**Background**

A regional civil protection service carries rescue gear, pumps and medical supplies to places that its vehicles can't reach. It buys by public tender and wants a battery-powered heavy-lift hexacopter with folding arms and folding propellers. Crews bring it by van, prepare it beside the road and fly it in poor weather.

**Goals**

- Lift a payload of 20 kg, with a take-off mass of at most 70 kg.
- Give full thrust of at least twice the take-off weight.
- Hover for 15 minutes with the full payload.
- Stand folded within 1.4 m by 1.4 m, and 1.0 m high.
- Fly from a clear circle 4 m across.
- Unfold and lock by hand, without tools or loose pieces.
- Carry a stabilised zoom camera that turns 130 degrees to either side and looks 80 degrees down.

**Constraints**

- Power comes from two of the service's packs. Each weighs 7 kg, gives 51.8 V and 25 Ah, measures 220 by 140 mm on its base and 120 mm high, and has two sockets good for 150 A for seconds.
- Payloads bolt on by four M5 screws, 250 mm apart across the aircraft and 90 mm along it. They are up to 350 mm wide and 400 mm high.
- Folded, it takes a 100 N push at a motor. The satellite receiver takes a 50 N snag.
- It works in rain and dust, from -10 to 40 °C.
- The station can change a damaged arm with hand tools.
- Volume is 100 aircraft a year.
- The maker is a small aircraft integrator with a machine shop. It can't lay up or cure composites, and one small crew does all the assembly.

## Design

**1. From 20 kg to the load on one rotor**

Payload and packs weigh 34 kg. I budget 26 kg for the aircraft, which makes 60 kg. A first sum of the pieces comes nearer 30 kg, so I size for 64 kg, or 628 N.

- Thrust: I ask 250 N of each rotor. 6 × 250 / 628 = 2.4, so whatever hangs from the frame must also bear 2.4 g.
- Hover: the blades sweep 1,080 mm, and six discs cover 5.5 m². Ideal power is 628^1.5 / √(2 × 1.225 × 5.5) = 4.3 kW. At 60% overall efficiency that is 7.1 kW, or about 140 A.

**2. Arms that hang beside the legs**

The rotors stand 1,240 mm from the centre and from each other, so neighbouring tips clear by 160 mm. The arms must break somewhere.

- Folding up would put the arm ends about 1.5 m high, over the limit.
- Folding sideways fails too. Neighbouring hinges are 580 mm apart, but the rotor sits 660 mm beyond its own hinge and would land past the next one.
- Folding down works. The pivot is 762 mm high and the outer arm reaches 722 mm beyond it, which leaves nearly 40 mm to the floor.

The motors hang under the arms, so they face inward when folded. On top of the arms they would widen the folded aircraft from about 1,260 to 1,380 mm and leave the propellers outside, where people bump them.

**3. A joint that thrust keeps shut**

The fold pin lies 18 mm under the tube's axis. Thrust therefore presses the top of the joint together, and only its lower edge tries to open. At the joint's face the moment is 250 N × 0.65 m = 163 N·m.

A screw collar, M56 × 2, draws the outer arm's flange onto the stub. Its pull acts 49 mm from the pressed edge: 163 / 0.049 = 3.3 kN. It goes home in just under six turns. Two screw heads keep it on the arm, and a squeezed O-ring resists loosening.

A side latch would need no turning, but it would hold the joint at one point and leave play. The price of the collar is a thin pin: it must pass inside the bore, so it is only 6 mm, in hardened steel.

**4. Two thin plates instead of one thick one**

At the hub the arm's moment is about 262 N·m.

- One 7075 plate of 4.56 mm, with a 170 mm wide share for each arm, would see 262 N·m / 589 mm³ = 445 MPa before any hole is cut. That is close to yield.
- Two plates of 2.28 mm, with a 50 mm block between them, turn the moment into 262 / 0.052 = 5.0 kN in each plate. In each plate two 5 mm dowels per arm carry it at 2,500 / (5 × 2.28) = 219 MPa in bearing.

The inner arm is a bought carbon tube, 45 by 40 mm. Where it leaves the block it sees 254 N·m / 3,361 mm³ = 76 MPa. It is bonded and cross-bolted. The holes at both its ends are drilled in one jig, so they set the rotor upright and the glue doesn't.

**5. Direct drive, and blades that straighten themselves**

A rigid propeller would strike the floor, because the folded rotor's axis is only about 100 mm above it. Parked level, it would strike its neighbours. Each blade therefore pivots 42 mm from the axis, and spinning pulls it straight.

- Blade pull: 0.145 kg × 0.23 m × (298 rad/s)² = 3.0 kN. A 10 mm steel bush takes it in double shear.
- Torque: at 250 N the ideal power is 2.6 kW. At a 75% figure of merit and 2,850 rpm that asks 11.8 N·m, against a 14 N·m peak. Hovering asks about 4.9 N·m, against 6 rated.
- Current: 90 rpm/V gives 0.106 N·m/A, so full thrust takes 111 A. The controller limits at 130 A.
- Bearings: two 6002 sit 21 mm apart between centres. 250 N of thrust is under a tenth of one bearing's static rating of about 2.8 kN. Forward flight adds a moment, to be tested.

The speed controllers sit beside the motors. In the hub they would need three heavy leads through each hinge instead of two, and would heat a closed cover.

**6. Packs, payload and camera between the legs**

Packs on the hub would sit 330 mm higher and block its hatch. They go on a two-deck tray at 492 mm instead, with the payload beneath. The tray's two cross tubes are clamped to the four splayed legs, so in flight the legs are hangers: 340 N × 2.4 / 4 / cos 19° = 216 N along each on average.

The camera is ahead of the payload, on three direct-drive axes. A 0.4 kg camera balanced within 3 mm asks 0.012 N·m, and each motor gives 0.06. The gimbal sweeps 83 mm round its yaw axis, so a payload may reach only 20 mm ahead of its front screws.

**7. Leads that fold with the arms**

Four plugs share a peak planned at 560 A, 140 A each. One plus, one minus and one signal lead run inside each arm, in braided sleeve across the hinge. They unplug under the hub's hatch. Plus and minus connectors face opposite ways, so they can't be crossed.

**Making 100 a year without a laminating shop**

- Carbon comes as cut tubes and finished blades.
- Hub plates: laser-cut 7075, with reamed dowel holes.
- Decks: routed phenolic laminate, which insulates beneath the packs.
- Stubs, arm fittings, collars, shafts and bushes: turned, then milled where needed.
- Pod clamps: sawn from an extruded profile and milled.
- Motor bases, bells, controller boxes, leg clamps and gimbal links: turned or milled from 6061.
- Hub cover: thermoformed ASA, with draft and rounded edges.
- Fan covers, lamp caps and arm fairings: moulded, at 600 a year each.
- Camera shells, controller bands and antenna clamps: printed PA12.
- Bought: motor stators and magnet rings, bearings, gimbal motors, flight controller, radio and screws.

**Assembly and service**

1. Build the motors, controllers and propellers, then the complete outer arms.
2. Bond and bolt blocks and stubs to the inner arms, on a plate that holds dowels and hinge bore parallel.
3. Close the hub round the inner arms. Add boards, flight controller, radio and mast.
4. Join legs and tray, put in the leg bolts, add the skids, then hang the gimbal.
5. Pin on the outer arms, draw their leads through, plug them in and fit the cover.

To change an outer arm, take out six cover screws, unplug its leads and remove one hinge pin.

**Check against the brief**

- 20 kg payload: met if the blades give the thrust below. At 2.4 g the lower deck sees 16 N·m / 447 mm³ = 36 MPa if its whole width helps, but 3 mm laminate is soft and its sag is to be tested.
- Take-off mass: not shown yet. 60 to 64 kg is under the 70 allowed, but rests on a first sum. Every piece and lead has to be added up, with the switches and stops still to come, and the aircraft weighed.
- Thrust: 2.4 times weight, against 2 asked, if each rotor gives its 250 N. Motor and controller allow that, but the bought blades' thrust at 2,850 rpm has to be measured.
- 15 minutes: to be tested. 50 Ah × 0.8 / 140 A gives 17.
- Folded size: met, about 1,260 by 1,100 mm and 868 high.
- Flying circle: met, 3.56 m over the blades.
- Unfolding and locking by hand: missed as long as a loose collar can go unnoticed. It takes no tools and leaves no loose pieces, but each arm must be held level until its collar is home, and nothing senses that it is. Each joint needs a switch that only a collar fully home closes, and the motors must not start until all six are closed. The collar's rim offers it a face only 1.2 mm wide, so its place, its closing point and its seal have to be worked out. This costs another pair of thin wires in each arm.
- Camera: met for movement, 150 degrees each way and 90 down. But the widest payload can hide the middle of the view beyond 117 degrees, inside the 130 asked. Either the gimbal moves forward or the buyer must agree to this, which is still to be asked. Looking steeply up while rolled about 25 degrees, the camera's front corner would hit the yaw arm, so its control must stop it 55 degrees above level; the model doesn't have that limit yet.
- Packs: met for size, with 262 mm between the stops for 220, and 392 mm between the fences for twice 140. The plugs stay under 150 A only if they share almost evenly, so each one's current has to be measured, and the peak lowered if one goes over.
- Payload: met, with 426 mm between the tray's clamps and 446 mm under its pads. The tray's bolts stand 9 mm below the deck and would foul a flat-topped payload, so a 10 mm pad is glued round each of the payload's four holes. Its screws centre 30 mm behind the aircraft's middle, which moves the balance 20 × 30 / 64 = 9 mm.
- 100 N push: missed as long as the hinge takes it alone. The fold stop is 8.5 mm from the pin, so the push becomes 100 × 660 / 8.5 = 7.8 kN. I estimate 1,150 MPa in the pin. An arm let fall would overload it, so arms are lowered by hand. A sideways push wrenches the hinge too, with 100 × 660 / 16 = 4.1 kN across its 16 mm fork. A rubber-lined stop under each inner arm must catch the folding arm farther from the pin and hold it from both sides; its reach and the depth of its rubber have to be worked out for both the fall and the push.
- 50 N snag: met by the 7075 mast, at 50 N × 98 mm / 25 mm³ = 196 MPa against about 500 at yield. The bond in the receiver's socket is to be tested.
- Rain, dust and temperature: to be tested. The controllers are sealed and vented.
- Arm change: met. An inner arm also needs the upper hub plate off.
- Volume: the processes above suit it, but one small crew must finish about two aircraft a week, and its hours for each have to be worked out.

If pinch friction alone held the legs, one slip would drop packs and payload. An M3 bolt therefore crosses each leg in its hub socket, and another in its tray clamp. Even if one leg took the whole 340 N × 2.4 / cos 19° = 863 N, a bolt would press on its two 2 mm walls with only 863 / (2 × 2 × 3) = 72 MPa. The grip itself still needs a pull test before the first loaded flight.

The model below still lacks the collar switches, the arm stops and the camera's upward limit. It can't be released to a crew until all three are in.

design.py (build123d, millimetres) builds the pieces and their assembly, and ends with product, the parts list, where each made piece names the folder of its shop programs. Its other words: bodies: what moves as one, the first standing still; joins: how the copies of a body hold; joints: a tree, each at 0 in the pose drawn; stops: copies that meet at the end of a range; cables: drawn only; order: each copy with the way it comes from, and how far; show: about six seconds of the product at work; carries: the load of its use; yearly: how many are made in a year; spec: the ratings, loads, sizes and flows of such a product; drives: what moves each axis; tools: tool points with their payload; balances: it walks, flies, swims or balances. Part 1 of 4:

FILE: design.py
import functools
import math

from build123d import *


# ---- Axes. An arm's frame has x outward and z up, as in flight
ARMS, ARM_Z = 6, 780
HINGE_R, FOLD = 580, 92
PIN_BACK, PIN_DOWN = 10, 18  # the hinge pin from the joint's face and from the tube's axis
MOUTH_R = HINGE_R + PIN_BACK
ROTOR_X = 650
PIVOT_R, BLADE_TOE = 42, 2.3
GIMBAL_Y, GIMBAL_Z, GIMBAL_YAW, PITCH_Y = -125, 314, -10, -12

# ---- Screws: ISO metric coarse pitches and ISO 273 clearance holes
PITCH = {2.5: 0.45, 3: 0.5, 4: 0.7, 5: 0.8, 6: 1}
CLEAR = {2.5: 2.9, 3: 3.4, 4: 4.5, 5: 5.5, 6: 6.6}
GLUE_GAP, TUBE_PLAY, LEAD_IN = 0.1, 0.15, 0.5  # the carbon tubes hold their diameter within 0.1
EDGE_BREAK = 0.3  # on the rims of the bell and the hub plates

# ---- Hub
SHEET, ROOT, ROOT_CORNER, ROOT_WALL = 3, 50, 5, 2.5
PLATE = 2.28
FLOOR_Z, ROOF_Z = ARM_Z - ROOT / 2, ARM_Z + ROOT / 2
BELLY_Z = FLOOR_Z - PLATE
ROOT_R, ROUND_START, ARM_END = 163, 345, 570
BLOCK_R, BLOCK_L, BLOCK_LIP, BLOCK_CORNER = 160, 65, 43, 1
ROOT_BOLTS = [(x, y) for x in (167, 215) for y in (-20.5, 20.5)]
ROOT_DOWELS, DOWEL, DOWEL_SEAT, DOWEL_HOLE = [(191, -20.5), (191, 20.5)], (5, 10), 7.5, 5.02  # they carry the root moment into the plates
ROOT_CROSS_X, FITTED = 191, {4: 4.1, 5: 5.1}  # a cross bolt in fitted holes keeps and clocks each arm in its block, beside the bond
FAIRING_WALL = 1.4
COVER_ARM, COVER_FLAT, ARM_FACE, FLAT_FACE = 236, 225, 62, 88
SKIRT_Z, DECK_Z, RIDGE_Z, WING_Z = BELLY_Z + 0.5, 821, 846, 843
COVER_WALL, COVER_DRAFT, COVER_EDGE, NOTCH_PLAY = 2, 2, 2, 1
LUG_BAR, LUG_L, LUG_R, LUG_PITCH = 12.7, 26, 216, 16
PILLAR_R, HATCH_R = 125, 135  # the hatch lets the power board out and a hand reach the arms' connectors
STACK = [(x, y) for x in (-45, 45) for y in (-45, 45)]
POWER_R, POWER_T, POWER_LIFT, STACK_H = 92, 2, 6, 20
PAD_R, PAD_SPAN, SIGNAL_R, BATTERY_FACES = 78, 8, 62, (210, 150, 330, 30)  # wire pads on the power board
PACK_LEAD, ARM_LEAD, PHASE_LEAD = 4.4, 3.4, 2.6  # holes for 8, 10 and 12 AWG
POWER_PLUGS = {"throttles": (0, -77), "control": (-9, -64), "reserve": (8, -64), "radio": (-8, 64), "gimbal": (8, 64)}
PAD_T, PAD_CORNER, CONTROLLER = 4, 3, (46, 84, 22)
RADIO, RADIO_Y = (70, 96, 15), -64
RADIO_SCREWS, RADIO_SEAT, NUT_STRIP = [(x, y) for x in (-28, 28) for y in (-40, 40)], 10, (66, 8, 3.04)
LEAD_WAY, LEAD_SLOTS = (30, 16), [(x, y) for x in (-172, 172) for y in (-58, 58)]
WIRE_SLOT = (0, -145)
BULLET, BULLET_R, BULLET_Y, SIGNAL_Z = (8, 28), 98, 5, 7  # where an arm unplugs
PLUG, PLUG_PITCH, PLUG_PIN, PLUG_WELL, PLUG_RECESS = (28, 12, 28), 13, 6, (9, 16), 5
SERVO_PLUG, TIE = (8, 2.6, 14), (12.2, 18.2, 3.6, 1.2)
MAST_FACE, MAST_AT, MAST_D, MAST_L, FOOT_T, FOOT_H = 210, (260, 20), 6.35, 97, 5, 22
MAST_SEAT = 6.5
ANTENNA_R, ANTENNA_DOWN, ANTENNA_PINCH = 457, 51, 31

# ---- Arm joint, from its face
TUBE_D, TUBE_WALL = 45, 2
SEAT_D = TUBE_D + 2 * GLUE_GAP
THREAD_D, THREAD_P = 56, 2  # M56 x 2
NOSE_D, NOSE_L, NOSE_BORE, NOSE_FLAT, FLANGE_D, FLANGE_T = 47, 18, 41, 11, 53, 3
STUB_D, STUB_L, STUB_SCREW_X, EAR_D, EAR_L, EAR_W, EAR_Z = 50, 74, -54, 65, 8, 10, -28.5
STUB_PAD, STUB_PAD_Y = 12, 27  # square seats of the stub's screws
LIP_W, LIP_L, LIP_PLAY = 12, 4, 0.15  # the fitting's lip, which finds a notch in the nose
THREAD_END, RING_GROOVE, RING_D, RING_CORD = -32, 3.15, 52, 2.5  # O-ring 52 x 2.5, squeezed by 10% and greased like the thread
RIB_D, RIB_END, STUB_WAY = 54, -37, 20
RING_BORE = 56.48
BACKING_D, BACKING_BORE, BACKING_L = 39.8, 30, 12  # takes the stub's screws inside the arm
HINGE_WASHER, FORK_PLAY, FORK_LEAD = (11.5, 6.1, 0.5), 0.06, 0.6  # the washers are bonded to the tongue, and the nut takes up the play
FORK, FORK_GAP, FORK_STEP, TONGUE_R, PIN_D = 24, 16, 3.4, 6, 6
FORK_DEPTH = PIN_BACK + TONGUE_R + (FLANGE_D / 2 - PIN_DOWN) * math.tan(math.radians(FOLD - 90))
SLEEVE_D, SLEEVE_L, TUBE_START, TUBE_END, THROAT_D = 49, 66, 8, 676, 22
COLLAR_D, COLLAR_RIB_D, COLLAR_RIBS, COLLAR_L, COLLAR_LIP, COLLAR_X = 60, 64, 12, 43, 4, 12
COLLAR_MOUTH, COLLAR_THREAD = 6.5, 22
COLLAR_TRAVEL = COLLAR_X + COLLAR_L - COLLAR_LIP - FLANGE_T
KEEPER_X = COLLAR_X + COLLAR_L + 2.85
SLIT = 1.6

# ---- Pod
POD_START, POD_END, POD_D, PAD_DOWN, PAD_W, POD_TOP, POD_LUGS = 604, 696, 51, 29, 56, 34, 30
LAMP_WINDOW, POD_WINDOWS = (678, 688), (626, 646, 666)
POD_KEY_X, LAMP_SCREW_X, POD_PINCH_X, POD_PINCH_Z = 611, 692, (630.5, 659.5), 29
POD_PAD_T, POD_EAR, POD_DRAIN = 5, 10, (656, -8, 3)
POD_NOSE_L, POD_NOSE_W, POD_NOSE_R = 8, 12, 4.5  # where the pinch lugs stand out from under the bracket
BRACKET_X, BRACKET_T, BRACKET_EYE, BRACKET_HOLES = 645, 6.35, 6, [(-14, 0), (14, 0)]
BRACKET_SCREWS = [(x, y) for x in (-29, 0, 29) for y in (-11, 11)]
LAMP_D, LAMP_L, LAMP_SPIGOT, LAMP_WALL, LAMP_RIBS, LAMP_LEDGE, LAMP_BOARD_D = 47, 14, 19, 2.2, 12, 3, 39

# ---- Motor, z from the pod's pad toward the propeller
MOTOR_D, FOOT_D, CONE_D, BASE_T, TOWER_D = 116, 64, 89, 14, 66
STATOR_D, STATOR_Z, STATOR_H, SLOTS, MAGNETS = 100, 19, 20, 36, 42
BEARING_D, BEARING_W, SHAFT_D, LIP_Z, BEARING_TOP = 32, 9, 15, 5, 35  # bearing 6002, sealed, clearance C3
TOWER_Z = STATOR_Z + STATOR_H
RING_OUT, RING_IN, RING_Z = 113, 108, 18
BELL_Z, CEILING_Z, SPOKE_Z, HUB_Z, HUB_D, SPOKES = 15, 43.5, 46.5, 55, 40, 6
FAN_GAP, FAN_T, FAN_SCREW_R = 3, 2, 51
MOTOR_SCREWS, MOTOR_BOSS, MOTOR_THREAD = [(x, y) for x in (-28, 28) for y in (-28, 28)], 8.4, 8.2
MOTOR_FOOT, MOTOR_SEAT, VENT_R, VENT_L, VENT_W = 6, 5, 49, 11, 5.2
WINDOWS, WINDOW_R, WINDOW_ARC = 8, 38.5, 23  # between the spokes that carry the vented rim
SPIGOT_D, PROP_CIRCLE = 10, 31  # propeller seat: 4 x M4 on 31 round a spigot of 10
CLAMP_T, TOP_T, ROOT_D, ROOT_T, WASHER_T, BUSH_D = 8.5, 5, 30, 14, 1, 10
# Each blade turns on a headed bush that is pressed through the hub and let into the plate: 3 kN in double shear, none of it on the screw
BUSH_HEAD, BUSH_SEAT, BUSH_THREAD, BLADE_BORE = (15, 2), 3, 9.5, 10.05
# The root has 0.05 of play, so hub and plate take its flap moment (30 N m, a couple of 1.2 kN); a disc spring DIN 2093 B 20 in a recess gives the friction (570 N)
ROOT_PLAY, DISC, DISC_FREE, DISC_RECESS = 0.05, (20, 10.2, 0.8), 1.35, (20.5, 1)
CLAMP_GAP = ROOT_T + 2 * WASHER_T + ROOT_PLAY
BLADE_Z = HUB_Z + CLAMP_T + ROOT_PLAY + WASHER_T + ROOT_T / 2
# span, leading edge, trailing edge, thickness, pitch angle
BLADE_ROWS = [(0, 13, -13, 13.6, 0), (18, 13, -13.5, 16, 2), (45, 17, -21, 13.5, 14), (85, 26, -36, 9.8, 21), (140, 34, -48, 8.5, 19), (200, 32, -42, 7, 16),
              (280, 29, -34, 5.6, 12), (360, 26, -28, 4.4, 9.5), (434, 21, -21, 3.3, 8), (476, 15, -15, 2.6, 7), (498, 10, -10, 2.2, 7)]
NECK_L, SCOOP = 50, (22, 40, 4)  # over this length the oval neck flows into the aerofoil; the root's faces run out into it between two radii
BLADE_EDGE, CAMBER, BLADE_DROOP = 0.9, 0.035, 18
CONE, CONE_L = 3, 60  # the neck leans toward the thrust, so that it is pulled and hardly bent

# ---- Speed controller, in the motor's frame
ESC_X, ESC_L, ESC_W, ESC_H, ESC_BASE, ESC_CORNER = -120, 116, 56, 26, 4, 3
RIM_Z, STEP_Z, STEP_W, ESC_CHAMFER = 15.5, 21, 2.5, 2.5
NAME_PAD, NAME_PAD_X, NAME_PAD_CORNER, NAME_PAD_CHAMFER = (36, 3), -152, 4, 2
ESC_WALL, COVER_RIM, ESC_FLOOR, ESC_CEILING, ESC_CUT, ESC_BEND = 3.6, 5, 2, 1.5, 9.5, 8.3  # the rooms' corners are cut off, so that the cover's screws lie outside the seal
ESC_SCREWS, ESC_THREAD = [(ESC_X + x, y) for x in (-54.5, 54.5) for y in (-24.5, 24.5)], 7.5
CAN_ROOM = (4, 23)  # up to this height the cover's wall is thinner, and clears the capacitors
CORD, CORD_GROOVE = 1.5, (2, 1.1)  # the cover stops on the base's rim, and squeezes the cord by 27%
BREATHER, BREATHER_X, BREATHER_HOLE = (10, 0.3), -120, 3
BOARD_Z, BOARD_T, BOARD_PLAY, BOARD_END = 8, 1.6, 0.4, 37
TAIL_END, TAIL_SCREWS = -34, [(-39, -17), (-39, 17)]
CABLE_X, CABLE_HOLE = -76, 14
GROMMET_WALL, GROMMET_LIP, GROMMET_BARB = 2, 1.5, 0.7
GROMMET_WAYS = {"plus": (0, -3.2, 5), "minus": (0, 3.2, 5), "signal": (-4.8, 0, 2.4), "lamp": (4.8, 0, 2.4)}  # each lead is sealed in a hole of its own
PHASE_WAY, PHASE_Z, PHASE_SQUEEZE, PHASE_SEAL_T, PHASE_PITCH, PHASE_D = (27, 8.5), 9, 0.45, 3, 5, 3.2  # the motor's plug passes this window
ESC_RIB, ESC_RIBS, RAIL_END = (2, 3), [ESC_X + 15 * k - 3 for k in range(-2, 3)], -78
ESC_EAR, ESC_EAR_X = (20, 4, 8), -77
# From the box's middle: three rows of transistors over two lands, and screws between the rows, which squeeze the heat pads from 1 to 0.7
ROWS, LANDS, LAND_W, HEAT_PAD_T, HEAT_PAD_FITTED, POST_D = (-17.5, 0, 17.5), (-0.5, 22.5), 11, 1, 0.7, 5.5
LAND_POSTS, END_POST, POST_THREAD = (-8.75, 8.75), (-35, 0), 5.2  # the fifth screw stands among the capacitors
BOARD_SCREWS = [(x, y) for x in LANDS for y in LAND_POSTS] + [END_POST]
ESC_PADS = {"plus": (33, -18.5), "minus": (33, 18.5), "signal": (34.6, -6), "lamp": (34.6, 6)}
PHASE_PADS = [(9.5, y) for y in ROWS]
MOTOR_PLUG, MOTOR_PLUG_X, MOTOR_PLUG_Z, LAMP_PLUG, LAMP_PLUG_X = (22, 8, 24), -104, 19, (8, 5, 16), 668
BAND_X, BAND_W, BAND_T, BAND_Z, BAND_SLOT = -165.5, 12, 3, 3.5, (12, 5)
BAND_BORE, BAND_D, LINER_T = 47.8, 52.8, 2  # the foam liner is squeezed by 30%

# ---- Legs and tray
LEG_D, SKID_D, LEG_WALL, LEG_Y, SPLAY = 25, 22, 2, 110, 19
SKID_X, SKID_L, FOAM_D, FOAM_L = 392, 680, 48, 160
LEG_REACH = (BELLY_Z - FOAM_D / 2) / math.cos(math.radians(SPLAY))
BARREL_L, BARREL_WALL, BARREL_FOOT, TRAY_FOOT = 38, 3, 14, 24
LUG_OUT, LUG_T, PINCH_OUT, PINCH_DOWN = 11.5, 11, 7, (7, 19)
SAW_D, SAW_DOWN, SAW_BITE = 40, 27, 2
TEE_SPAN, TRAY_TEE_SPAN, TEE_PINCH = (-18, 18), (-35, 19), 6
WEDGE_X, WEDGE_W = (-20, 24), 54
SOCKET_SCREWS = [(x, y) for x in (-13, 13) for y in (-21, 21)]
LEG_BOLT, BOLT_SEAT = (3, 35), (8, 0.4)  # crosses each leg in its hub socket and in its tray tee, should the pinch slip
TRAY_Z, TRAY_GAP, DECK = 474, 30, (376, 420)
CROSS_X = SKID_X - (TRAY_Z - FOAM_D / 2) * math.tan(math.radians(SPLAY))
SPACERS = [(sx * x, sy * y) for x, y in ((182, 203), (58, 203), (68, 140)) for sx in (-1, 1) for sy in (-1, 1)]
SADDLES = [(x, y) for x in (-155, 0, 155) for y in (-LEG_Y, LEG_Y)]
SADDLE_W, SADDLE_T, SADDLE_PITCH, SADDLE_SPLIT = 38, 9.53, 29, 0.5
FENCE, FENCE_Y, FENCE_UP, POST_X, POST_BAR, POST_H = (262, 38, 3), 199, 28, 90, 9.525, 44
FENCE_SCREWS = [(x, z) for x in (-POST_X, POST_X) for z in (-10, 10)]
STOP_X, STOP_Y, STOP_W, STOP_H, STOP_FOOT, STOP_T, STOP_BEND = 131, 175, 42, 44, 24, 3.04, 3.2
STOP_SCREWS, STOP_SLOTS = [(16, -13), (16, 13)], (17, 26, 35)
STRAP_X, STRAP_Y, STRAP_W, STRAP_T, STRAP_H = 116, 168, 20, 1.5, 47
CROSS_STRAP_X, CROSS_STRAP_Y, CROSS_STRAP_H = 21, (36, 190), 26  # draws each pack against its fence
PAYLOAD_Y, PAYLOAD_PITCH = 30, (250, 90)  # 4 x M5 under the tray, behind the gimbal: a payload may reach 20 ahead of its front screws at any depth
PAYLOAD_HOLES = [(sx * PAYLOAD_PITCH[0] / 2, PAYLOAD_Y + sy * PAYLOAD_PITCH[1] / 2) for sx in (-1, 1) for sy in (-1, 1)]
PAYLOAD_PAD = (12, 10)  # keeps a flat-topped payload off the saddles' bolts
BOX, BOX_AT, BOX_SCREWS, BOX_SOCKETS = (60, 48, 19), Pos(-160, -20) * Rot(0, 0, -90), [(-22, 0), (22, 0)], (-20, -7, 7, 20)  # its sockets face the tray's open side
DECK_SLOTS = [(x, y) for y in (-170, 170) for x in (-124, 124)]

# ---- Gimbal, from where yaw and roll meet
HANGERS, HANGER_L = [(x, y) for x in (-68, 68) for y in (-40, 40)], 25
BALLS, BALL_H, BALL_NECK, DAMPER_T = [(x, y) for x in (-42, 42) for y in (-26, 26)], 12, 8, 2
FIXED_Z = TRAY_Z - TRAY_GAP / 2 - SHEET - HANGER_L - GIMBAL_Z
FLOAT_Z = FIXED_Z + BALL_H
CAN_D, CAN_H, CAN_CIRCLE, CAN_WAY = 35, 14, 16, 6  # gimbal motor 2808
ARM_T, YAW_Z, ROLL_Y, YOKE_X, YOKE_D = 5, 73, 57, 55, 38
NECK_W, YOKE_W, LINK_WAY, LINK_R = 16, 22, 8, 7
YAW_RANGE, ROLL_RANGE, PITCH_RANGE = 150, 85, 90
# Each axis ends at a pin, which keeps its lead from winding up
STOP_PIN, STOP_LUG, PITCH_PIN = (3, 26), (3, 12), (3, 8)
YAW_PIN_AT, YAW_LUG_Z, ROLL_PIN_X, PITCH_PIN_R, PITCH_TRACK = (5, 20.5), 5, 21, 15, (3.6, 2.5)
HOUSING_BORE, HOUSING_FLOOR, HOUSING_CIRCLE = 24, 3, 29.5
# y, width, height, corner
CAMERA_ROWS = [(-58, 68, 64, 16), (-30, 86, 86, 18), (2, 88, 100, 24), (28, 82, 84, 22), (48, 62, 56, 14)]
CAMERA_WALL, LID_Y, LENS_D, GLASS_D = 2.5, 28, 48, 40
LID_SCREWS, LID_SEAT, SCREW_POCKET = [(x, z) for x in (-30, 30) for z in (-30, 30)], 4.5, 4.8  # their pockets open in the front corners
ZOOM, ZOOM_SCREWS = (44, 46), [(-14, 0), (14, 0)]
IDLER_D, IDLER_BORE, IDLER_W = 21, 12, 5  # bearing 6801

LOW, HIGH = (Align.CENTER, Align.CENTER, Align.MIN), (Align.CENTER, Align.CENTER, Align.MAX)
X, Y, Z = Vector(1, 0, 0), Vector(0, 1, 0), Vector(0, 0, 1)


def polar(r, count, start=0):
    return [(r * math.cos(a), r * math.sin(a)) for a in (math.radians(start + 360 * k / count) for k in range(count))]


def facing(normal, points):
    """Places whose z points out of the work."""
    return [Location(Plane(origin=p, z_dir=normal)) for p in points]


def above(points, z):
    return [Pos(x, y, z) for x, y in points]


def below(points, z):
    return facing(-Z, [(x, y, z) for x, y in points])


def flanks(x, y, z=0):
    return facing(Y, [(x, y, z)]) + facing(-Y, [(x, -y, z)])


def each(frames, *places):
    return [f * p for f in frames for p in places]


def holes(places, d, depth):
    with Locations(*places):
        Cylinder(d / 2, depth, align=HIGH, mode=Mode.SUBTRACT)


def lead_ins(places, d):
    with Locations(*places):
        Cone(d / 2, d / 2 + LEAD_IN, LEAD_IN, align=HIGH, mode=Mode.SUBTRACT)


def bores(places, d, depth):
    """For a tube of diameter d, with its play and a lead-in."""
    holes(places, d + TUBE_PLAY, depth)
    lead_ins(places, d + TUBE_PLAY)


def blind_threads(places, m, depth):
    holes(places, m, depth)
    holes(places, m - PITCH[m], depth + 3 * PITCH[m])


def drawn(points, plane=Plane.XY, corner=0):
    """A closed outline, with rounded corners if a radius is given."""
    turn = sum(a[0] * b[1] - b[0] * a[1] for a, b in zip(points, [*points[1:], points[0]]))
    with BuildSketch(plane) as s:
        Polygon(*(points if turn > 0 else points[::-1]), align=None)
        if corner:
            fillet(s.vertices(), corner)
    return s.sketch


def about_x(profile):
    """Revolves a half section given as (along, diameter)."""
    revolve(drawn([(a, d / 2) for a, d in profile]), Axis.X)


def about_z(profile):
    revolve(drawn([(d / 2, a) for a, d in profile], Plane.XZ), Axis.Z)


def make_tube(d, bore, length):
    with BuildPart() as p:
        Cylinder(d / 2, length, align=LOW)
        Hole(bore / 2)
    return p.part


# ================================================================ Hub
ARM_TURNS = [Rot(0, 0, 360 / ARMS * k) for k in range(ARMS)]
FACE_TURNS = [Rot(0, 0, 360 / ARMS * (k + 0.5)) for k in range(ARMS)]
SIDES = [Rot(0, 0, 0), Rot(0, 0, 180)]
LEGS = each(SIDES, *(Pos(SKID_X, y, FOAM_D / 2) * Rot(0, -SPLAY, 0) for y in (-LEG_Y, LEG_Y)))
LEG_TOPS = [leg * Pos(0, 0, LEG_REACH) * Rot(0, SPLAY, 0) for leg in LEGS]
LUG_SCREWS = [(LUG_R, y) for y in (-LUG_PITCH / 2, LUG_PITCH / 2)]
GROMMET_HOLE = [size + 2 * GROMMET_WALL for size in LEAD_WAY]


def plan(frames, points):
    return [tuple(p.position)[:2] for p in each(frames, *above(points, 0))]


def hub_outline(inset):
    corners = []
    for arm, face in zip(ARM_TURNS, FACE_TURNS):
        corners += plan([arm], [(COVER_ARM - inset, s * (ARM_FACE / 2 - 0.2 * inset)) for s in (-1, 1)])
        corners += plan([face], [(COVER_FLAT - inset, s * (FLAT_FACE / 2 - 0.05 * inset)) for s in (-1, 1)])
    return corners


def make_lower_plate():
    with BuildPart() as p:
        with BuildSketch():
            add(drawn(hub_outline(3.5)))
            with Locations(*plan(ARM_TURNS, ROOT_BOLTS), *plan(LEG_TOPS, SOCKET_SCREWS)):
                Circle(CLEAR[4] / 2, mode=Mode.SUBTRACT)
            with Locations(*plan(ARM_TURNS, ROOT_DOWELS)):
                Circle(DOWEL_HOLE / 2, mode=Mode.SUBTRACT)
            with Locations(*plan(FACE_TURNS, [(PILLAR_R, 0), *LUG_SCREWS]), *STACK, *plan([Pos(0, RADIO_Y)], RADIO_SCREWS)):
                Circle(CLEAR[3] / 2, mode=Mode.SUBTRACT)
            with Locations(*LEAD_SLOTS):
                SlotOverall(*GROMMET_HOLE, rotation=90, mode=Mode.SUBTRACT)
            with Locations(WIRE_SLOT):
                SlotOverall(*GROMMET_HOLE, mode=Mode.SUBTRACT)
        extrude(amount=PLATE)
    return p.part


def make_upper_plate():
    with BuildPart() as p:
        with BuildSketch():
            add(drawn(hub_outline(7)))
            add(drawn(polar(HATCH_R, ARMS), corner=12), mode=Mode.SUBTRACT)
            with Locations(*plan(ARM_TURNS, ROOT_BOLTS)):
                Circle(CLEAR[4] / 2, mode=Mode.SUBTRACT)
            with Locations(*plan(ARM_TURNS, ROOT_DOWELS)):
                Circle(DOWEL_HOLE / 2, mode=Mode.SUBTRACT)
            with Locations(*plan(FACE_TURNS, [(PILLAR_R, 0)])):
                Circle(CLEAR[3] / 2, mode=Mode.SUBTRACT)
            with Locations(*each(FACE_TURNS, Pos(177, 0))):
                SlotOverall(90, 36, rotation=90, mode=Mode.SUBTRACT)
        extrude(amount=PLATE)
    return p.part


@functools.cache
def cover_body(inset, bottom):
    """The faceted skin, or with an inset the room under it: a deck, a nose ridge and two wings inside one drafted wall."""
    lean = math.tan(math.radians(COVER_DRAFT))
    wall = loft([drawn(hub_outline(inset + lean * (z - SKIRT_Z)), Plane.XY.offset(z)) for z in (bottom, RIDGE_Z + 5)], ruled=True, mode=Mode.PRIVATE)

    def under(*facets):
        solid = wall
        for point, normal in facets:
            normal = Vector(normal).normalized()
            solid = split(solid, Plane(Vector(point) - normal * inset, z_dir=normal), Keep.BOTTOM, mode=Mode.PRIVATE)
        return solid

    with BuildPart() as p:
        add(under(((0, 0, DECK_Z), Z)))
        add(under(((0, 0, RIDGE_Z), Z), ((0, -140, RIDGE_Z), (0, 1, 6)), *(((s * 38, 0, RIDGE_Z), (s * 3, 0, 5)) for s in (-1, 1))))
        for s in (-1, 1):
            add(under(((0, 0, WING_Z), Z), ((s * 140, 0, WING_Z), (-s * 2, 0, 3)), ((0, 40, WING_Z), (0, 1, 6)), ((0, -40, WING_Z), (0, -2, 3))))
    return p.part


COVER_SCREWS = each(FACE_TURNS, *facing(X, [(COVER_FLAT - 0.2, 0, FLOOR_Z + LUG_BAR / 2)]))


@functools.cache
def cover_skin(inset):
    """The body with its edges rounded."""
    radius = COVER_EDGE + COVER_WALL
    return offset(cover_body(radius, SKIRT_Z - 10), radius - inset, kind=Kind.ARC, mode=Mode.PRIVATE)


def make_cover():
    with BuildPart() as p:
        add(cover_skin(0))
        add(cover_skin(COVER_WALL), mode=Mode.SUBTRACT)
        split(bisect_by=Plane.XY.offset(SKIRT_Z), keep=Keep.TOP)
        with Locations(*each(ARM_TURNS, Pos(COVER_ARM, 0, ROOF_Z + NOTCH_PLAY))):
            Box(20, ROOT + 2 * NOTCH_PLAY, ROOT + 10, align=HIGH, mode=Mode.SUBTRACT)
        holes(each(COVER_SCREWS, Pos(0, 0, 2)), CLEAR[3], 8)
    return p.part


def make_cover_lug():
    with BuildPart() as p:
        Box(LUG_BAR, LUG_L, LUG_BAR, align=LOW)
        holes(above([(0, y) for _, y in LUG_SCREWS], LUG_BAR) + facing(X, [(LUG_BAR / 2, 0, LUG_BAR / 2)]), 3, LUG_BAR)
    return p.part


def root_section():
    with BuildSketch(Plane.YZ.offset(BLOCK_R)) as s:
        RectangleRounded(ROOT, ROOT, BLOCK_CORNER)
        Circle(BLOCK_LIP / 2, mode=Mode.SUBTRACT)
    return s.sketch


BLOCK_END = BLOCK_R + BLOCK_L
BLOCK_SEAT = [(BLOCK_END, SEAT_D + 2 * LEAD_IN), (BLOCK_END - LEAD_IN, SEAT_D), (ROOT_R, SEAT_D)]
ROOT_CROSS = flanks(ROOT_CROSS_X, ROOT / 2)


def on_block(points):
    return above(points, ROOT / 2) + below(points, -ROOT / 2)


def make_root_block():
    with BuildPart() as p:
        extrude(root_section(), BLOCK_L)
        revolve(drawn([(a, d / 2) for a, d in [(BLOCK_END, 0), *BLOCK_SEAT, (ROOT_R, 0)]]), Axis.X, mode=Mode.SUBTRACT)
        blind_threads(on_block(ROOT_BOLTS), 4, 8.8)
        holes(on_block(ROOT_DOWELS), DOWEL[0], DOWEL_SEAT + 1)
        holes(ROOT_CROSS, FITTED[5], ROOT / 2)
    return p.part


ARM_BORE = TUBE_D - 2 * ROOT_WALL


def make_inner_arm():  # the tube maker cuts it, and drills both ends in one jig: these holes set the rotor's axis upright
    with BuildPart() as p:
        about_x([(ROOT_R, TUBE_D), (ARM_END, TUBE_D), (ARM_END, ARM_BORE), (ROOT_R, ARM_BORE)])
        holes(flanks(MOUTH_R + STUB_SCREW_X, TUBE_D / 2), FITTED[4], 6)
        holes(ROOT_CROSS, FITTED[5], ROOT / 2)
    return p.part


@functools.cache
def fairing_body(wall):
    """From the square at the hub to the round tube: the flats taper evenly, and the corners ease in and out."""
    tip, steps = SEAT_D + 2 * FAIRING_WALL, 8
    with BuildPart() as p:
        for k in range(steps + 1):
            t = k / steps
            size, corner = ROOT + t * (tip - ROOT), ROOT_CORNER + (tip / 2 - 0.05 - ROOT_CORNER) * (t - math.sin(2 * math.pi * t) / 9)
            with BuildSketch(Plane.YZ.offset(BLOCK_END + t * (ROUND_START - BLOCK_END))):
                RectangleRounded(size - 2 * wall, size - 2 * wall, corner - wall)
        loft()
    return p.part


def make_fairing():  # the inner arm's square root is a shell over a plain carbon tube
    with BuildPart() as p:
        add(fairing_body(0))
        add(fairing_body(FAIRING_WALL), mode=Mode.SUBTRACT)
    return p.part


def make_power_board():
    with BuildPart() as p:
        extrude(drawn(polar(POWER_R, 12, 15)), POWER_T)
        holes(above(STACK, POWER_T), 3.2, POWER_T)
        lead_pair = above([(PAD_R, -PAD_SPAN), (PAD_R, PAD_SPAN)], POWER_T)
        holes(each(ARM_TURNS, *lead_pair), ARM_LEAD, POWER_T)
        holes(each([Rot(0, 0, face) for face in BATTERY_FACES], *lead_pair), PACK_LEAD, POWER_T)
    return p.part


def make_carrier():
    with BuildPart() as p:
        with BuildSketch():
            RectangleRounded(104, 104, 7)
            with Locations(*STACK):
                Circle(CLEAR[3] / 2, mode=Mode.SUBTRACT)
            with Locations((-38, 0), (38, 0)):
                SlotOverall(60, 14, rotation=90, mode=Mode.SUBTRACT)
        extrude(amount=SHEET)
    return p.part


def make_pad(length, width, thickness):
    with BuildPart() as p:
        with BuildSketch():
            RectangleRounded(length, width, PAD_CORNER)
        extrude(amount=thickness)
    return p.part


def make_unit(size, screws=(), sockets=(), ends=(-1,)):
    """A bought box with tapped holes in its base and sockets in its front."""
    with BuildPart() as p:
        Box(*size, align=LOW)
        fillet(p.edges().filter_by(Axis.Z), 4)
        chamfer(p.edges().group_by(Axis.Z)[-1], 1)
        if screws:
            holes(below(screws, 0), 3, 7)
        with Locations(*[(x, end * size[1] / 2, size[2] / 2) for x in sockets for end in ends]):
            Box(9, 6, 4.5, mode=Mode.SUBTRACT)
    return p.part


def make_radio():
    with BuildPart() as p:
        add(make_unit(RADIO, sockets=(-18, 0, 18)))
        holes(above(RADIO_SCREWS, RADIO[2]), CLEAR[3], RADIO[2])
        holes(above(RADIO_SCREWS, RADIO[2]), 6.2, RADIO[2] - RADIO_SEAT)
    return p.part


STRIP_HOLES = above([(x, 0) for x, _ in RADIO_SCREWS[::2]], NUT_STRIP[2])


def make_nut_strip():
    with BuildPart() as p:
        add(make_pad(*NUT_STRIP))
        holes(STRIP_HOLES, 3, NUT_STRIP[2])
    return p.part


def make_tie():
    """Crosses a pillar and the two leads beside it"""
    across, along, width, strap = TIE
    with BuildPart() as p:
        with BuildSketch():
            RectangleRounded(across + 2 * strap, along + 2 * strap, 2.5 + strap)
            RectangleRounded(across, along, 2.5, mode=Mode.SUBTRACT)
        extrude(amount=width / 2, both=True)
        with Locations((0, along / 2, 0)):
            Box(6.4, 4.6, 6.2, align=(Align.CENTER, Align.MIN, Align.CENTER))
    return p.part


def make_bullet():
    """A mated pair: the pin's sleeve, then the socket's"""
    d, length = BULLET
    with BuildPart() as p:
        about_z([(-length / 2, 0), (-length / 2, d - 2), (1 - length / 2, d - 1), (-4, d - 1), (-4, d), (length / 2 - 1, d), (length / 2, d - 2), (length / 2, 0)])
    return p.part


def make_servo_plug(size=SERVO_PLUG, key=0.6):
    with BuildPart() as p:
        Box(*size, align=LOW)
        chamfer(p.edges().filter_by(Axis.Z).group_by(Axis.Y)[0], key)
    return p.part


def make_grommet(length, width, sheet):
    def outline(grow):
        return SlotOverall(length + 2 * grow, width + 2 * grow, rotation=90, mode=Mode.PRIVATE)

    neck, lip, way = outline(GROMMET_WALL), outline(GROMMET_WALL + GROMMET_BARB), outline(0)
    with BuildPart() as p:
        extrude(neck, sheet)
        extrude(lip, -GROMMET_LIP)
        extrude(Pos(0, 0, sheet) * lip, GROMMET_LIP)
        extrude(way, 2 * sheet, both=True, mode=Mode.SUBTRACT)
    return p.part


def make_mast_foot():
    with BuildPart() as p:
        with BuildSketch():
            with BuildLine():
                for at in (*LUG_SCREWS, MAST_AT):
                    CenterArc(at, 6.5, 0, 360)
            make_hull()
        extrude(amount=-FOOT_T)
        with Locations((*MAST_AT, -FOOT_T)):
            Cylinder(6, FOOT_H, align=LOW)
        holes(above(LUG_SCREWS, 0), CLEAR[3], FOOT_T)
        holes(above([MAST_AT], FOOT_H - FOOT_T), MAST_SEAT, FOOT_H - FOOT_T)
    return p.part


def make_mast():
    with BuildPart() as p:
        Cylinder(MAST_D / 2, MAST_L, align=LOW)
    return p.part


def make_puck():
    with BuildPart() as p:
        with BuildSketch(Plane.XZ):
            with BuildLine():
                Polyline((0, 18), (0, -8), (5, -8), (7, -1.5), (14, -1.5), (14, 1))
                Spline((14, 1), (28, 5), (33, 10), tangents=((1, 0.1), (0.3, 1)))
                Polyline((33, 10), (32.2, 10), (32.2, 10.8), (33, 10.8), (33, 12))  # seam of the lid
                Spline((33, 12), (22, 16.5), (0, 18), tangents=((-1, 1), (-1, 0)))
            make_face()
        revolve(axis=Axis.Z)
        holes(below([(0, 0)], -8), MAST_SEAT, 8)
    return p.part


def make_antenna_clamp():
    with BuildPart() as p:
        with BuildSketch(Plane.YZ):
            Circle(TUBE_D / 2 + 2.5)
            Rectangle(12, ANTENNA_PINCH + 6, align=(Align.CENTER, Align.MAX))
            with Locations((3.5, 0)):
                Rectangle(5, ANTENNA_DOWN + 7, align=(Align.CENTER, Align.MAX))
            with PolarLocations(TUBE_D / 2 + 2.5, 2, 90, 110):  # ribs across the top
                RectangleRounded(5, 6, 1)
            Rectangle(2, ANTENNA_DOWN, align=(Align.CENTER, Align.MAX), mode=Mode.SUBTRACT)
            Circle(TUBE_D / 2, mode=Mode.SUBTRACT)
        extrude(amount=7, both=True)
        holes(facing(Y, [(0, 6, -ANTENNA_PINCH)]), CLEAR[3], 12)
        holes(facing(Y, [(0, 6, -ANTENNA_DOWN)]), 6.4, 12)
    return p.part


def make_antenna():
    """Its socket's thread lies along z; the rod hangs along -y."""
    with BuildPart() as p:
        about_z([(-10, 0), (-10, 6), (0, 6), (0, 12), (24, 12), (26, 8), (26, 0)])
        with BuildPart(Plane(origin=(0, 0, 18), z_dir=-Y)) as rod:
            Cone(5, 6.5, 30, align=LOW)
            with Locations((0, 0, 30)):
                Cylinder(6.5, 122, align=LOW)
            fillet(rod.edges().sort_by(Axis.Y)[0], 4)
    return p.part


def make_plug():
    """Each pin lies deep in a well of its own, so that neither a finger nor a key bridges them."""
    (width, thick, length), pins = PLUG, [(s * PLUG_PITCH / 2, 0) for s in (-1, 1)]
    with BuildPart() as p:
        Box(*PLUG, align=HIGH)
        chamfer(p.edges().filter_by(Axis.Z).group_by(Axis.X)[-1], 2.5)
        with GridLocations(1, thick, 1, 2), Locations(*[(0, 0, -z) for z in (3, 6, 9)]):  # grip
            Box(width - 10, 1, 1.2, mode=Mode.SUBTRACT)
        holes(below(pins, -length), *PLUG_WELL)
        with Locations(*above(pins, PLUG_RECESS - length)):
            Cylinder(PLUG_PIN / 2, PLUG_WELL[1] - PLUG_RECESS, align=LOW)
    return p.part


# ================================================================ Folding joint
STUB_OUT = [(0, FLANGE_D), (-NOSE_L, FLANGE_D), (-NOSE_L - 1.5, THREAD_D), (THREAD_END, THREAD_D), (THREAD_END, RING_D), (THREAD_END - RING_GROOVE, RING_D),
            (THREAD_END - RING_GROOVE, RIB_D), (RIB_END, RIB_D), (RIB_END, STUB_D), (EAR_L - STUB_L, STUB_D), (EAR_L - STUB_L, EAR_D), (-STUB_L, EAR_D)]
STUB_IN = [(-STUB_L, SEAT_D + 1), (0.5 - STUB_L, SEAT_D), (ARM_END - MOUTH_R, SEAT_D), (ARM_END - MOUTH_R, STUB_WAY), (0, STUB_WAY)]
STUB_SCREWS = flanks(STUB_SCREW_X, STUB_PAD_Y)
EAR_SCREW = facing(-Y, [(EAR_L / 2 - STUB_L, -EAR_W / 2, EAR_Z)])
HINGE_PIN = facing(-Y, [(-PIN_BACK, -FORK / 2, -PIN_DOWN)])
EAR_SLIT, EAR_SLIT_L, MILL_R = 2.4, 24, 3.3


def make_stub():
    with BuildPart() as p:
        about_x(STUB_OUT + STUB_IN)
        with BuildSketch(Plane.YZ.offset(STUB_SCREW_X)) as pads:
            Circle(STUB_D / 2)
            Rectangle(2 * STUB_PAD_Y, STUB_PAD)
            fillet([v for v in pads.vertices() if abs(v.Y) > 1 and abs(v.X) < STUB_D / 2], 2.5)
            Circle(SEAT_D / 2, mode=Mode.SUBTRACT)
        extrude(amount=STUB_PAD / 2, both=True)
        with BuildSketch(Plane.YZ) as waste:  # round the nose and its fork
            Circle(THREAD_D / 2)
            with BuildSketch(mode=Mode.SUBTRACT) as nose:
                Circle(NOSE_D / 2)
                with Locations((0, -NOSE_FLAT)):
                    Rectangle(THREAD_D, THREAD_D, align=(Align.CENTER, Align.MAX), mode=Mode.SUBTRACT)
                Rectangle(FORK, THREAD_D, align=(Align.CENTER, Align.MAX))
                fillet([v for v in nose.vertices() if abs(v.Y + NOSE_FLAT) < 0.01 and abs(v.X) < FORK / 2 + 0.01], 2.5)
        extrude(amount=-NOSE_L, mode=Mode.SUBTRACT)
        with BuildSketch(Plane.YZ) as way:
            Circle(NOSE_BORE / 2)
            with Locations((0, 3 - NOSE_FLAT)):
                Rectangle(THREAD_D, THREAD_D, align=(Align.CENTER, Align.MAX), mode=Mode.SUBTRACT)
            fillet([v for v in way.vertices() if v.Y < -1], MILL_R)
        extrude(amount=ARM_END - MOUTH_R, mode=Mode.SUBTRACT)
        with BuildSketch(Plane.YZ):
            Rectangle(FORK_GAP, THREAD_D, align=(Align.CENTER, Align.MAX))
        extrude(amount=-FORK_DEPTH, mode=Mode.SUBTRACT)
        with BuildSketch(Plane.YZ):  # notch for the fitting's lip
            Rectangle(LIP_W + 2 * LIP_PLAY, THREAD_D, align=(Align.CENTER, Align.MIN))
        extrude(amount=-LIP_L - 0.5, mode=Mode.SUBTRACT)
        lead_in = [(0, -FORK_GAP / 2 - FORK_LEAD), (0, FORK_GAP / 2 + FORK_LEAD), (-FORK_LEAD, FORK_GAP / 2), (-FORK_LEAD, -FORK_GAP / 2)]
        extrude(drawn(lead_in), -THREAD_D, mode=Mode.SUBTRACT)
        with BuildSketch(Plane.YZ):  # room for the flange to swing
            with Locations((0, 0.5 - PIN_DOWN)):
                Rectangle(THREAD_D, THREAD_D, align=(Align.CENTER, Align.MAX))
        extrude(amount=-FORK_STEP, mode=Mode.SUBTRACT)
        with BuildSketch(Plane.YZ.offset(-STUB_L)):  # round the pinch ear
            Circle(EAR_D / 2 + 1)
            with BuildSketch(mode=Mode.SUBTRACT) as ear:
                Circle(STUB_D / 2)
                Rectangle(EAR_W, EAR_D, align=(Align.CENTER, Align.MAX))
                fillet([v for v in ear.vertices() if -STUB_D / 2 < v.Y < -1], 1.5)
        extrude(amount=EAR_L, mode=Mode.SUBTRACT)
        with BuildSketch(Plane.XY):
            with Locations((-STUB_L, 0)):
                SlotOverall(2 * EAR_SLIT_L, EAR_SLIT)
        extrude(amount=-EAR_D, mode=Mode.SUBTRACT)
        holes(HINGE_PIN, PIN_D, FORK)
        holes(STUB_SCREWS, FITTED[4], 7)
        holes(EAR_SCREW, 3, EAR_W)
        holes(each(EAR_SCREW, Pos(0, 0, 2)), CLEAR[3], EAR_W / 2 + 2)
    return p.part


def sleeve_profile(d, bore, length):
    return [(0, d - 0.6), (0.3, d), (length - 0.3, d), (length, d - 0.6)], [(length, bore), (0, bore)]


BACKING_PROFILE, BACKING_HOLES = sleeve_profile(BACKING_D, BACKING_BORE, BACKING_L), flanks(0, BACKING_D / 2, BACKING_L / 2)


def make_backing_ring():
    with BuildPart() as p:
        about_z(BACKING_PROFILE[0] + BACKING_PROFILE[1])
        holes(BACKING_HOLES, 4, 6)
    return p.part


FITTING_OUT = [(SLEEVE_L, SLEEVE_D - 1), (SLEEVE_L - 0.5, SLEEVE_D), (FLANGE_T, SLEEVE_D), (FLANGE_T, FLANGE_D), (0, FLANGE_D)]
FITTING_IN = [(0, THROAT_D), (TUBE_START, THROAT_D), (TUBE_START, SEAT_D), (SLEEVE_L - 0.5, SEAT_D), (SLEEVE_L, SEAT_D + 1)]
TONGUE_W = FORK_GAP - 2 * HINGE_WASHER[2] - FORK_PLAY
KEEPERS = flanks(KEEPER_X, SLEEVE_D / 2)


def make_fitting():
    with BuildPart() as p:
        about_x(FITTING_OUT + FITTING_IN)
        with BuildSketch(Plane.XZ):  # tongue
            with Locations((-PIN_BACK, -PIN_DOWN)):
                Circle(TONGUE_R)
                Rectangle(PIN_BACK, 2 * TONGUE_R, align=(Align.MIN, Align.CENTER))
                Circle(PIN_D / 2, mode=Mode.SUBTRACT)
        extrude(amount=TONGUE_W / 2, both=True)
        with BuildSketch(Plane.YZ):  # lip
            Circle(NOSE_D / 2 - 0.5)
            Circle(NOSE_D / 2 - 4, mode=Mode.SUBTRACT)
            Rectangle(LIP_W, NOSE_D, align=(Align.CENTER, Align.MIN), mode=Mode.INTERSECT)
        extrude(amount=-LIP_L)
        holes(KEEPERS, 3, 4)
    return p.part


COLLAR_OUT = [(0, COLLAR_D), (2, COLLAR_RIB_D), (COLLAR_L - 2, COLLAR_RIB_D), (COLLAR_L, COLLAR_D)]
COLLAR_IN = [(COLLAR_L, SLEEVE_D + 0.3), (COLLAR_L - COLLAR_LIP, SLEEVE_D + 0.3), (COLLAR_L - COLLAR_LIP, THREAD_D + 0.4), (COLLAR_THREAD, THREAD_D + 0.4),
             (COLLAR_THREAD, THREAD_D), (COLLAR_MOUTH, THREAD_D), (COLLAR_MOUTH, RING_BORE), (1, RING_BORE), (0, RING_BORE + 1.1)]
FLUTE_W, FLUTE_ARC = 10, 5


def make_collar():
    with BuildPart() as p:
        about_x(COLLAR_OUT + COLLAR_IN)
        with BuildSketch(Plane.YZ):
            r = COLLAR_D / 2 + FLUTE_W / 2
            with PolarLocations(0, COLLAR_RIBS):
                SlotArc(Edge.make_circle(r, start_angle=0, end_angle=FLUTE_ARC), FLUTE_W)
        extrude(amount=COLLAR_L, mode=Mode.SUBTRACT)
    return p.part


# Head and nut are low enough for the collar to pass over them; the shank stops short, so the nut squeezes the fork
PIN_HEAD, PIN_SLOT, PIN_FIT, PIN_SHANK, PIN_THREAD, PIN_TIP = (2.2, 8.5), (1.6, 1), PIN_D - 0.03, 1.3 - FORK, 0.1 - FORK, -FORK - 3.2
PIN_OUT = [(PIN_TIP, 4), (PIN_TIP + 0.5, 5), (PIN_THREAD, 5), (PIN_THREAD, 3.9), (PIN_SHANK, 3.9), (PIN_SHANK, PIN_FIT), (0, PIN_FIT), (0, PIN_HEAD[1]),
           (PIN_HEAD[0] - 0.4, PIN_HEAD[1]), (PIN_HEAD[0], PIN_HEAD[1] - 0.8)]


def make_hinge_pin():
    with BuildPart() as p:
        about_z([(PIN_TIP, 0), *PIN_OUT, (PIN_HEAD[0], 0)])
        with Locations((0, 0, PIN_HEAD[0])):
            Box(PIN_HEAD[1], *PIN_SLOT, align=HIGH, mode=Mode.SUBTRACT)
    return p.part


def make_outer_tube():  # the tube maker cuts and drills it; the keepers' holes are tapped together with the fitting
    with BuildPart() as p:
        about_x([(TUBE_START, TUBE_D), (TUBE_END, TUBE_D), (TUBE_END, TUBE_D - 2 * TUBE_WALL), (TUBE_START, TUBE_D - 2 * TUBE_WALL)])
        holes(flanks(KEEPER_X, TUBE_D / 2), 3, 4)
        holes(flanks(POD_KEY_X, TUBE_D / 2), 3.1, 4)
        holes(below([(ROTOR_X + CABLE_X, 0)], -TUBE_D / 2), CABLE_HOLE, 6)
    return p.part


# ================================================================ Pod
MOTOR_AT = Pos(ROTOR_X, 0, -PAD_DOWN) * Rot(180, 0, 0)
POD_KEYS, LAMP_SCREWS = flanks(POD_KEY_X, POD_D / 2), flanks(LAMP_SCREW_X, POD_D / 2)
POD_MOUTHS = facing(X, [(POD_END, 0, 0)]) + facing(-X, [(POD_START, 0, 0)])
POD_PINCH = facing(-Y, [(x, -POD_LUGS / 2, POD_PINCH_Z) for x in POD_PINCH_X])
POD_WINDOW, POD_WINDOW_Z, POD_SLIT, LAMP_WINDOW_Z = (11, 20), 1, 2.4, 14
POD_NOSE_AT = (POD_START + POD_NOSE_R, POD_TOP - POD_NOSE_R)
POD_NOSE_SCREW = facing(-Y, [(POD_START + POD_NOSE_L / 2, -POD_NOSE_W / 2, POD_NOSE_AT[1])])
POD_DRAINS, POD_EAR_SEATS = flanks(POD_DRAIN[0], POD_D / 2, POD_DRAIN[1]), below(MOTOR_SCREWS, -POD_PAD_T)
POD_EARS_W = 2 * MOTOR_SCREWS[-1][1] + POD_EAR


def pod_section(bore, lugs=POD_LUGS, pad=PAD_W):
    with BuildSketch(Plane.YZ.offset(POD_START)) as s:
        Circle(POD_D / 2)
        with Locations((0, -PAD_DOWN)):
            Rectangle(pad, POD_PAD_T, align=(Align.CENTER, Align.MIN))
            Rectangle(PAD_W - 10, 20, align=(Align.CENTER, Align.MIN))
        if lugs:
            Rectangle(lugs, POD_TOP, align=(Align.CENTER, Align.MIN))
        if lugs == POD_NOSE_W:
            fillet([v for v in s.vertices() if 1 < v.Y < POD_D / 2], 2.5)
        Circle(bore / 2, mode=Mode.SUBTRACT)
    return s.sketch

def make_pod():
    bore = TUBE_D + TUBE_PLAY
    with BuildPart() as p:
        extrude(pod_section(bore, POD_NOSE_W), POD_NOSE_L)
        with BuildSketch(Plane.XZ), Locations(POD_NOSE_AT):
            Rectangle(POD_NOSE_R, POD_NOSE_R, align=(Align.MAX, Align.MIN))
            Circle(POD_NOSE_R, mode=Mode.SUBTRACT)
        extrude(amount=POD_NOSE_W, both=True, mode=Mode.SUBTRACT)
        extrude(Pos(POD_NOSE_L, 0) * pod_section(bore), LAMP_WINDOW[0] - POD_START - POD_NOSE_L)
        extrude(pod_section(bore, lugs=0), POD_END - POD_START)
        with BuildSketch(Plane.XY.offset(-PAD_DOWN)) as ears:  # for the motor's screws
            with Locations((ROTOR_X, 0)):
                Rectangle(POD_END - POD_START, PAD_W)
                with GridLocations(2 * MOTOR_SCREWS[-1][0], 1, 2, 1):
                    Rectangle(POD_EAR, POD_EARS_W)
            fillet([v for v in ears.vertices() if POD_START + 1 < v.X < POD_END - 1], 2.45)
            Rectangle(2 * POD_END, PAD_W - 10, mode=Mode.SUBTRACT)
        extrude(amount=POD_PAD_T)
        bores(POD_MOUTHS, TUBE_D, 2 * LEAD_IN)
        with Locations((sum(LAMP_WINDOW) / 2, 0, LAMP_WINDOW_Z)):
            Box(LAMP_WINDOW[1] - LAMP_WINDOW[0], PAD_W, POD_TOP, align=LOW, mode=Mode.SUBTRACT)
        with Locations((POD_START, 0, 0)):
            Box(2 * (LAMP_WINDOW[0] - POD_START), POD_SLIT, POD_TOP, align=LOW, mode=Mode.SUBTRACT)
        with BuildSketch(Plane.XZ):
            with Locations(*[(x, POD_WINDOW_Z) for x in POD_WINDOWS]):
                SlotOverall(*POD_WINDOW[::-1], rotation=90)
        extrude(amount=PAD_W, both=True, mode=Mode.SUBTRACT)
        holes(POD_DRAINS, POD_DRAIN[2], 6)
        holes(POD_KEYS, 3, 4)
        holes(LAMP_SCREWS, 2.5, 4)
        for screws, m, lug in ((POD_PINCH, 4, POD_LUGS), (POD_NOSE_SCREW, 3, POD_NOSE_W)):
            holes(screws, m, lug)
            holes(screws, CLEAR[m], lug / 2)
        blind_threads(each([Pos(BRACKET_X, 0)], *above(BRACKET_SCREWS, POD_TOP)), 3, 7)
        holes(each([MOTOR_AT], *POD_EAR_SEATS), CLEAR[4], POD_PAD_T)
        blind_threads(each([MOTOR_AT], *above(TAIL_SCREWS, 0)), 3, 7)
    return p.part


def make_bracket():
    with BuildPart() as p:
        with BuildSketch() as s:
            RectangleRounded(70, 34, 5.5)
            with GridLocations(29, 52, 2, 2):
                Circle(12.5, mode=Mode.SUBTRACT)
            with GridLocations(86, 1, 2, 1):
                Circle(10, mode=Mode.SUBTRACT)
            with Locations(*BRACKET_SCREWS, *BRACKET_HOLES):
                Circle(CLEAR[3] / 2, mode=Mode.SUBTRACT)
            Circle(BRACKET_EYE / 2, mode=Mode.SUBTRACT)
        extrude(amount=BRACKET_T)
    return p.part


@functools.cache
def lamp_room():
    with BuildPart() as p:
        about_z([(-LAMP_SPIGOT, 0), (-LAMP_SPIGOT, LAMP_BOARD_D + 1.4), (LAMP_L - LAMP_WALL - 1, LAMP_BOARD_D + 0.6), (LAMP_L - LAMP_WALL, LAMP_BOARD_D - 1.4), (LAMP_L - LAMP_WALL, 0)])
        for turn in range(45, 360, 90):  # ribs that the lamp board sits on
            extrude(drawn([(17, -0.7), (23, -0.7), (23, 0.7), (17, 0.7)], Plane.XY.offset(LAMP_LEDGE).rotated((0, 0, turn))), LAMP_L, taper=-0.6, mode=Mode.SUBTRACT)
    return p.part


@functools.cache
def lamp_skin():
    with BuildPart() as p:
        about_z([(-LAMP_SPIGOT, 0), (-LAMP_SPIGOT, TUBE_D - 0.6), (0, TUBE_D - 0.2), (0, LAMP_D), (LAMP_L - 1.5, LAMP_D - 1.4), (LAMP_L, LAMP_D - 4.4), (LAMP_L, 0)])
        for k in range(LAMP_RIBS):
            extrude(drawn([(LAMP_D / 2 - 2.6, -2.2), (POD_D / 2, -2.2), (POD_D / 2, 2.2), (LAMP_D / 2 - 2.6, 2.2)], Plane.XY.rotated((0, 0, 360 / LAMP_RIBS * k))), LAMP_L + 2.5, taper=2)
    return p.part


LAMP_AT = Pos(POD_END, 0, 0) * Rot(0, 90, 0)
LAMP_KEYS = each([LAMP_AT.inverse()], *flanks(LAMP_SCREW_X, TUBE_D / 2))


def make_lamp_cap():
    with BuildPart() as p:
        add(lamp_skin())
        add(lamp_room(), mode=Mode.SUBTRACT)
        holes(LAMP_KEYS, 2.7, 4)
    return p.part


def make_lamp_board():
    with BuildPart() as p:
        Cylinder(LAMP_BOARD_D / 2, BOARD_T, align=LOW)
    return p.part


# ================================================================ Motor and propeller
BASE_OUT = [(0, FOOT_D), (MOTOR_FOOT, FOOT_D), (MOTOR_FOOT, CONE_D), (11, MOTOR_D - 2), (BASE_T, MOTOR_D - 2), (BASE_T, TOWER_D + 4), (STATOR_Z, TOWER_D + 4),
            (STATOR_Z, TOWER_D), (TOWER_Z - 0.5, TOWER_D), (TOWER_Z, TOWER_D - 1)]
BASE_IN = [(TOWER_Z, BEARING_D + 1), (TOWER_Z - 0.5, BEARING_D + 0.02), (LIP_Z, BEARING_D + 0.02), (LIP_Z, 28), (0, 28)]  # H7: the outer rings slide in, with retaining compound
BORE_CLIP_D, BORE_CLIP_W = 33.7, 1.3  # groove for circlip DIN 472 32 x 1.2
VENTS, HOLLOW = 30, (38, 60)


def make_motor_base():
    with BuildPart() as p:
        about_z(BASE_OUT + BASE_IN)
        with BuildSketch() as foot:  # ribs out to the four screws
            Circle(FOOT_D / 2)
            for screw in MOTOR_SCREWS:
                SlotCenterPoint((screw[0] * 0.75, screw[1] * 0.75), screw, MOTOR_BOSS)
            fillet([v for v in foot.vertices() if abs(math.hypot(v.X, v.Y) - FOOT_D / 2) < 0.01 and abs(v.Y) > 1], 2.5)
            Circle(HOLLOW[1] / 2, mode=Mode.SUBTRACT)
        extrude(amount=MOTOR_FOOT)
        with BuildSketch():
            with PolarLocations(VENT_R, VENTS):
                SlotOverall(VENT_L, VENT_W)
            with PolarLocations(0, WINDOWS, 180 / WINDOWS):
                SlotArc(Edge.make_circle(WINDOW_R, start_angle=-WINDOW_ARC / 2, end_angle=WINDOW_ARC / 2), VENT_W)
        extrude(amount=BASE_T, mode=Mode.SUBTRACT)
        with BuildSketch(Plane.XY.offset(MOTOR_SEAT)):  # between bearing tube and stator seat
            Circle(HOLLOW[1] / 2)
            Circle(HOLLOW[0] / 2, mode=Mode.SUBTRACT)
        extrude(amount=TOWER_Z, mode=Mode.SUBTRACT)
        holes([Pos(0, 0, BEARING_TOP + BORE_CLIP_W)], BORE_CLIP_D, BORE_CLIP_W)
        blind_threads(below(MOTOR_SCREWS, 0), 4, MOTOR_THREAD)
    return p.part


def make_stator():
    with BuildPart() as p:
        with BuildSketch(Plane.XY.offset(STATOR_Z)):
            Circle(37)
            with PolarLocations(42, SLOTS):
                Rectangle(14, 3)
            with PolarLocations(STATOR_D / 2 - 0.85, SLOTS):
                Rectangle(1.5, 6.6)
            Circle((TOWER_D + GLUE_GAP) / 2, mode=Mode.SUBTRACT)
        extrude(amount=STATOR_H)
    return p.part


def make_winding():
    with BuildPart() as p:
        with BuildSketch(Plane.YZ.offset(37.6), mode=Mode.PRIVATE) as coil:
            with Locations((0, STATOR_Z + STATOR_H / 2)):
                Rectangle(6.3, STATOR_H + 7)
                Rectangle(3, STATOR_H, mode=Mode.SUBTRACT)
        with PolarLocations(0, SLOTS):
            add(extrude(coil.sketch, 10.6, mode=Mode.PRIVATE))
        about_z([(STATOR_Z - 3, 73), (STATOR_Z - 3, 78), (STATOR_Z - 1, 78), (STATOR_Z - 1, 73)])  # star point
    return p.part


def make_magnet_ring():
    with BuildPart() as p:
        with BuildSketch(Plane.XY.offset(RING_Z)):
            Circle((RING_OUT - GLUE_GAP) / 2)
            Circle(RING_IN / 2, mode=Mode.SUBTRACT)
            with PolarLocations(STATOR_D / 2 + 2.5, MAGNETS):
                Rectangle(3.6, 6.4)
        extrude(amount=STATOR_H + 2)
    return p.part


BELL_OUT = [(BELL_Z, MOTOR_D - 2 * EDGE_BREAK), (BELL_Z + EDGE_BREAK, MOTOR_D), (SPOKE_Z - EDGE_BREAK, MOTOR_D), (SPOKE_Z, MOTOR_D - 2 * EDGE_BREAK), (SPOKE_Z, HUB_D),
            (HUB_Z - 0.5, HUB_D), (HUB_Z, HUB_D - 1)]
HEAD_D, HEAD_Z = 18, HUB_Z - 2  # the shaft's head keeps the bell on, however hot it runs
BELL_IN = [(HUB_Z, HEAD_D + 0.2), (HEAD_Z, HEAD_D + 0.2), (HEAD_Z, SHAFT_D), (CEILING_Z, SHAFT_D), (CEILING_Z, RING_IN), (TOWER_Z + 1, RING_IN), (TOWER_Z + 1, RING_OUT), (BELL_Z + 0.4, RING_OUT), (BELL_Z, RING_OUT + 0.8)]
PROP_SCREWS, FAN_SCREWS = polar(PROP_CIRCLE / 2, 4, 45), polar(FAN_SCREW_R, SPOKES)


def make_bell():  # with its shaft and magnets it is balanced to G 2.5, by epoxy putty in the corner above the ring
    with BuildPart() as p:
        about_z(BELL_OUT + BELL_IN)
        with BuildSketch(Plane.XY.offset(CEILING_Z)) as windows:
            Circle(FAN_SCREW_R - 4)
            Circle(HUB_D / 2 + 1, mode=Mode.SUBTRACT)
            with PolarLocations(MOTOR_D / 4, SPOKES):
                Rectangle(MOTOR_D / 2, 8, mode=Mode.SUBTRACT)
            fillet(windows.vertices(), MILL_R)
        extrude(amount=SPOKE_Z - CEILING_Z, mode=Mode.SUBTRACT)
        holes(above(PROP_SCREWS, HUB_Z), 4, HUB_Z - CEILING_Z)
        holes(above(FAN_SCREWS, SPOKE_Z), 2.5, SPOKE_Z - CEILING_Z)
    return p.part


def make_fan_cover():
    with BuildPart() as p:
        about_z([(0, HUB_D + 1), (0, MOTOR_D), (0.6, MOTOR_D), (FAN_T, MOTOR_D - 3), (FAN_T, HUB_D + 1)])
        with BuildSketch():
            with PolarLocations(MOTOR_D / 2 - 10.2, 2 * SPOKES):
                Rectangle(20, 2.4)
            with Locations(*FAN_SCREWS):
                Circle(3.2)
        extrude(amount=-FAN_GAP)
        holes(above(FAN_SCREWS, FAN_T), CLEAR[2.5], FAN_T + FAN_GAP)
    return p.part


CLIP_D, CLIP_W, CLIP_Z, SHAFT_END = 14.3, 1.1, LIP_Z - 0.1, 1.5  # groove for circlip DIN 471 15 x 1
JOURNAL_D, PRESS_D, RELIEF_D, RELIEF_Z = SHAFT_D + 0.005, SHAFT_D + 0.04, SHAFT_D - 0.4, HEAD_Z - 1  # k5 for bearings 6002
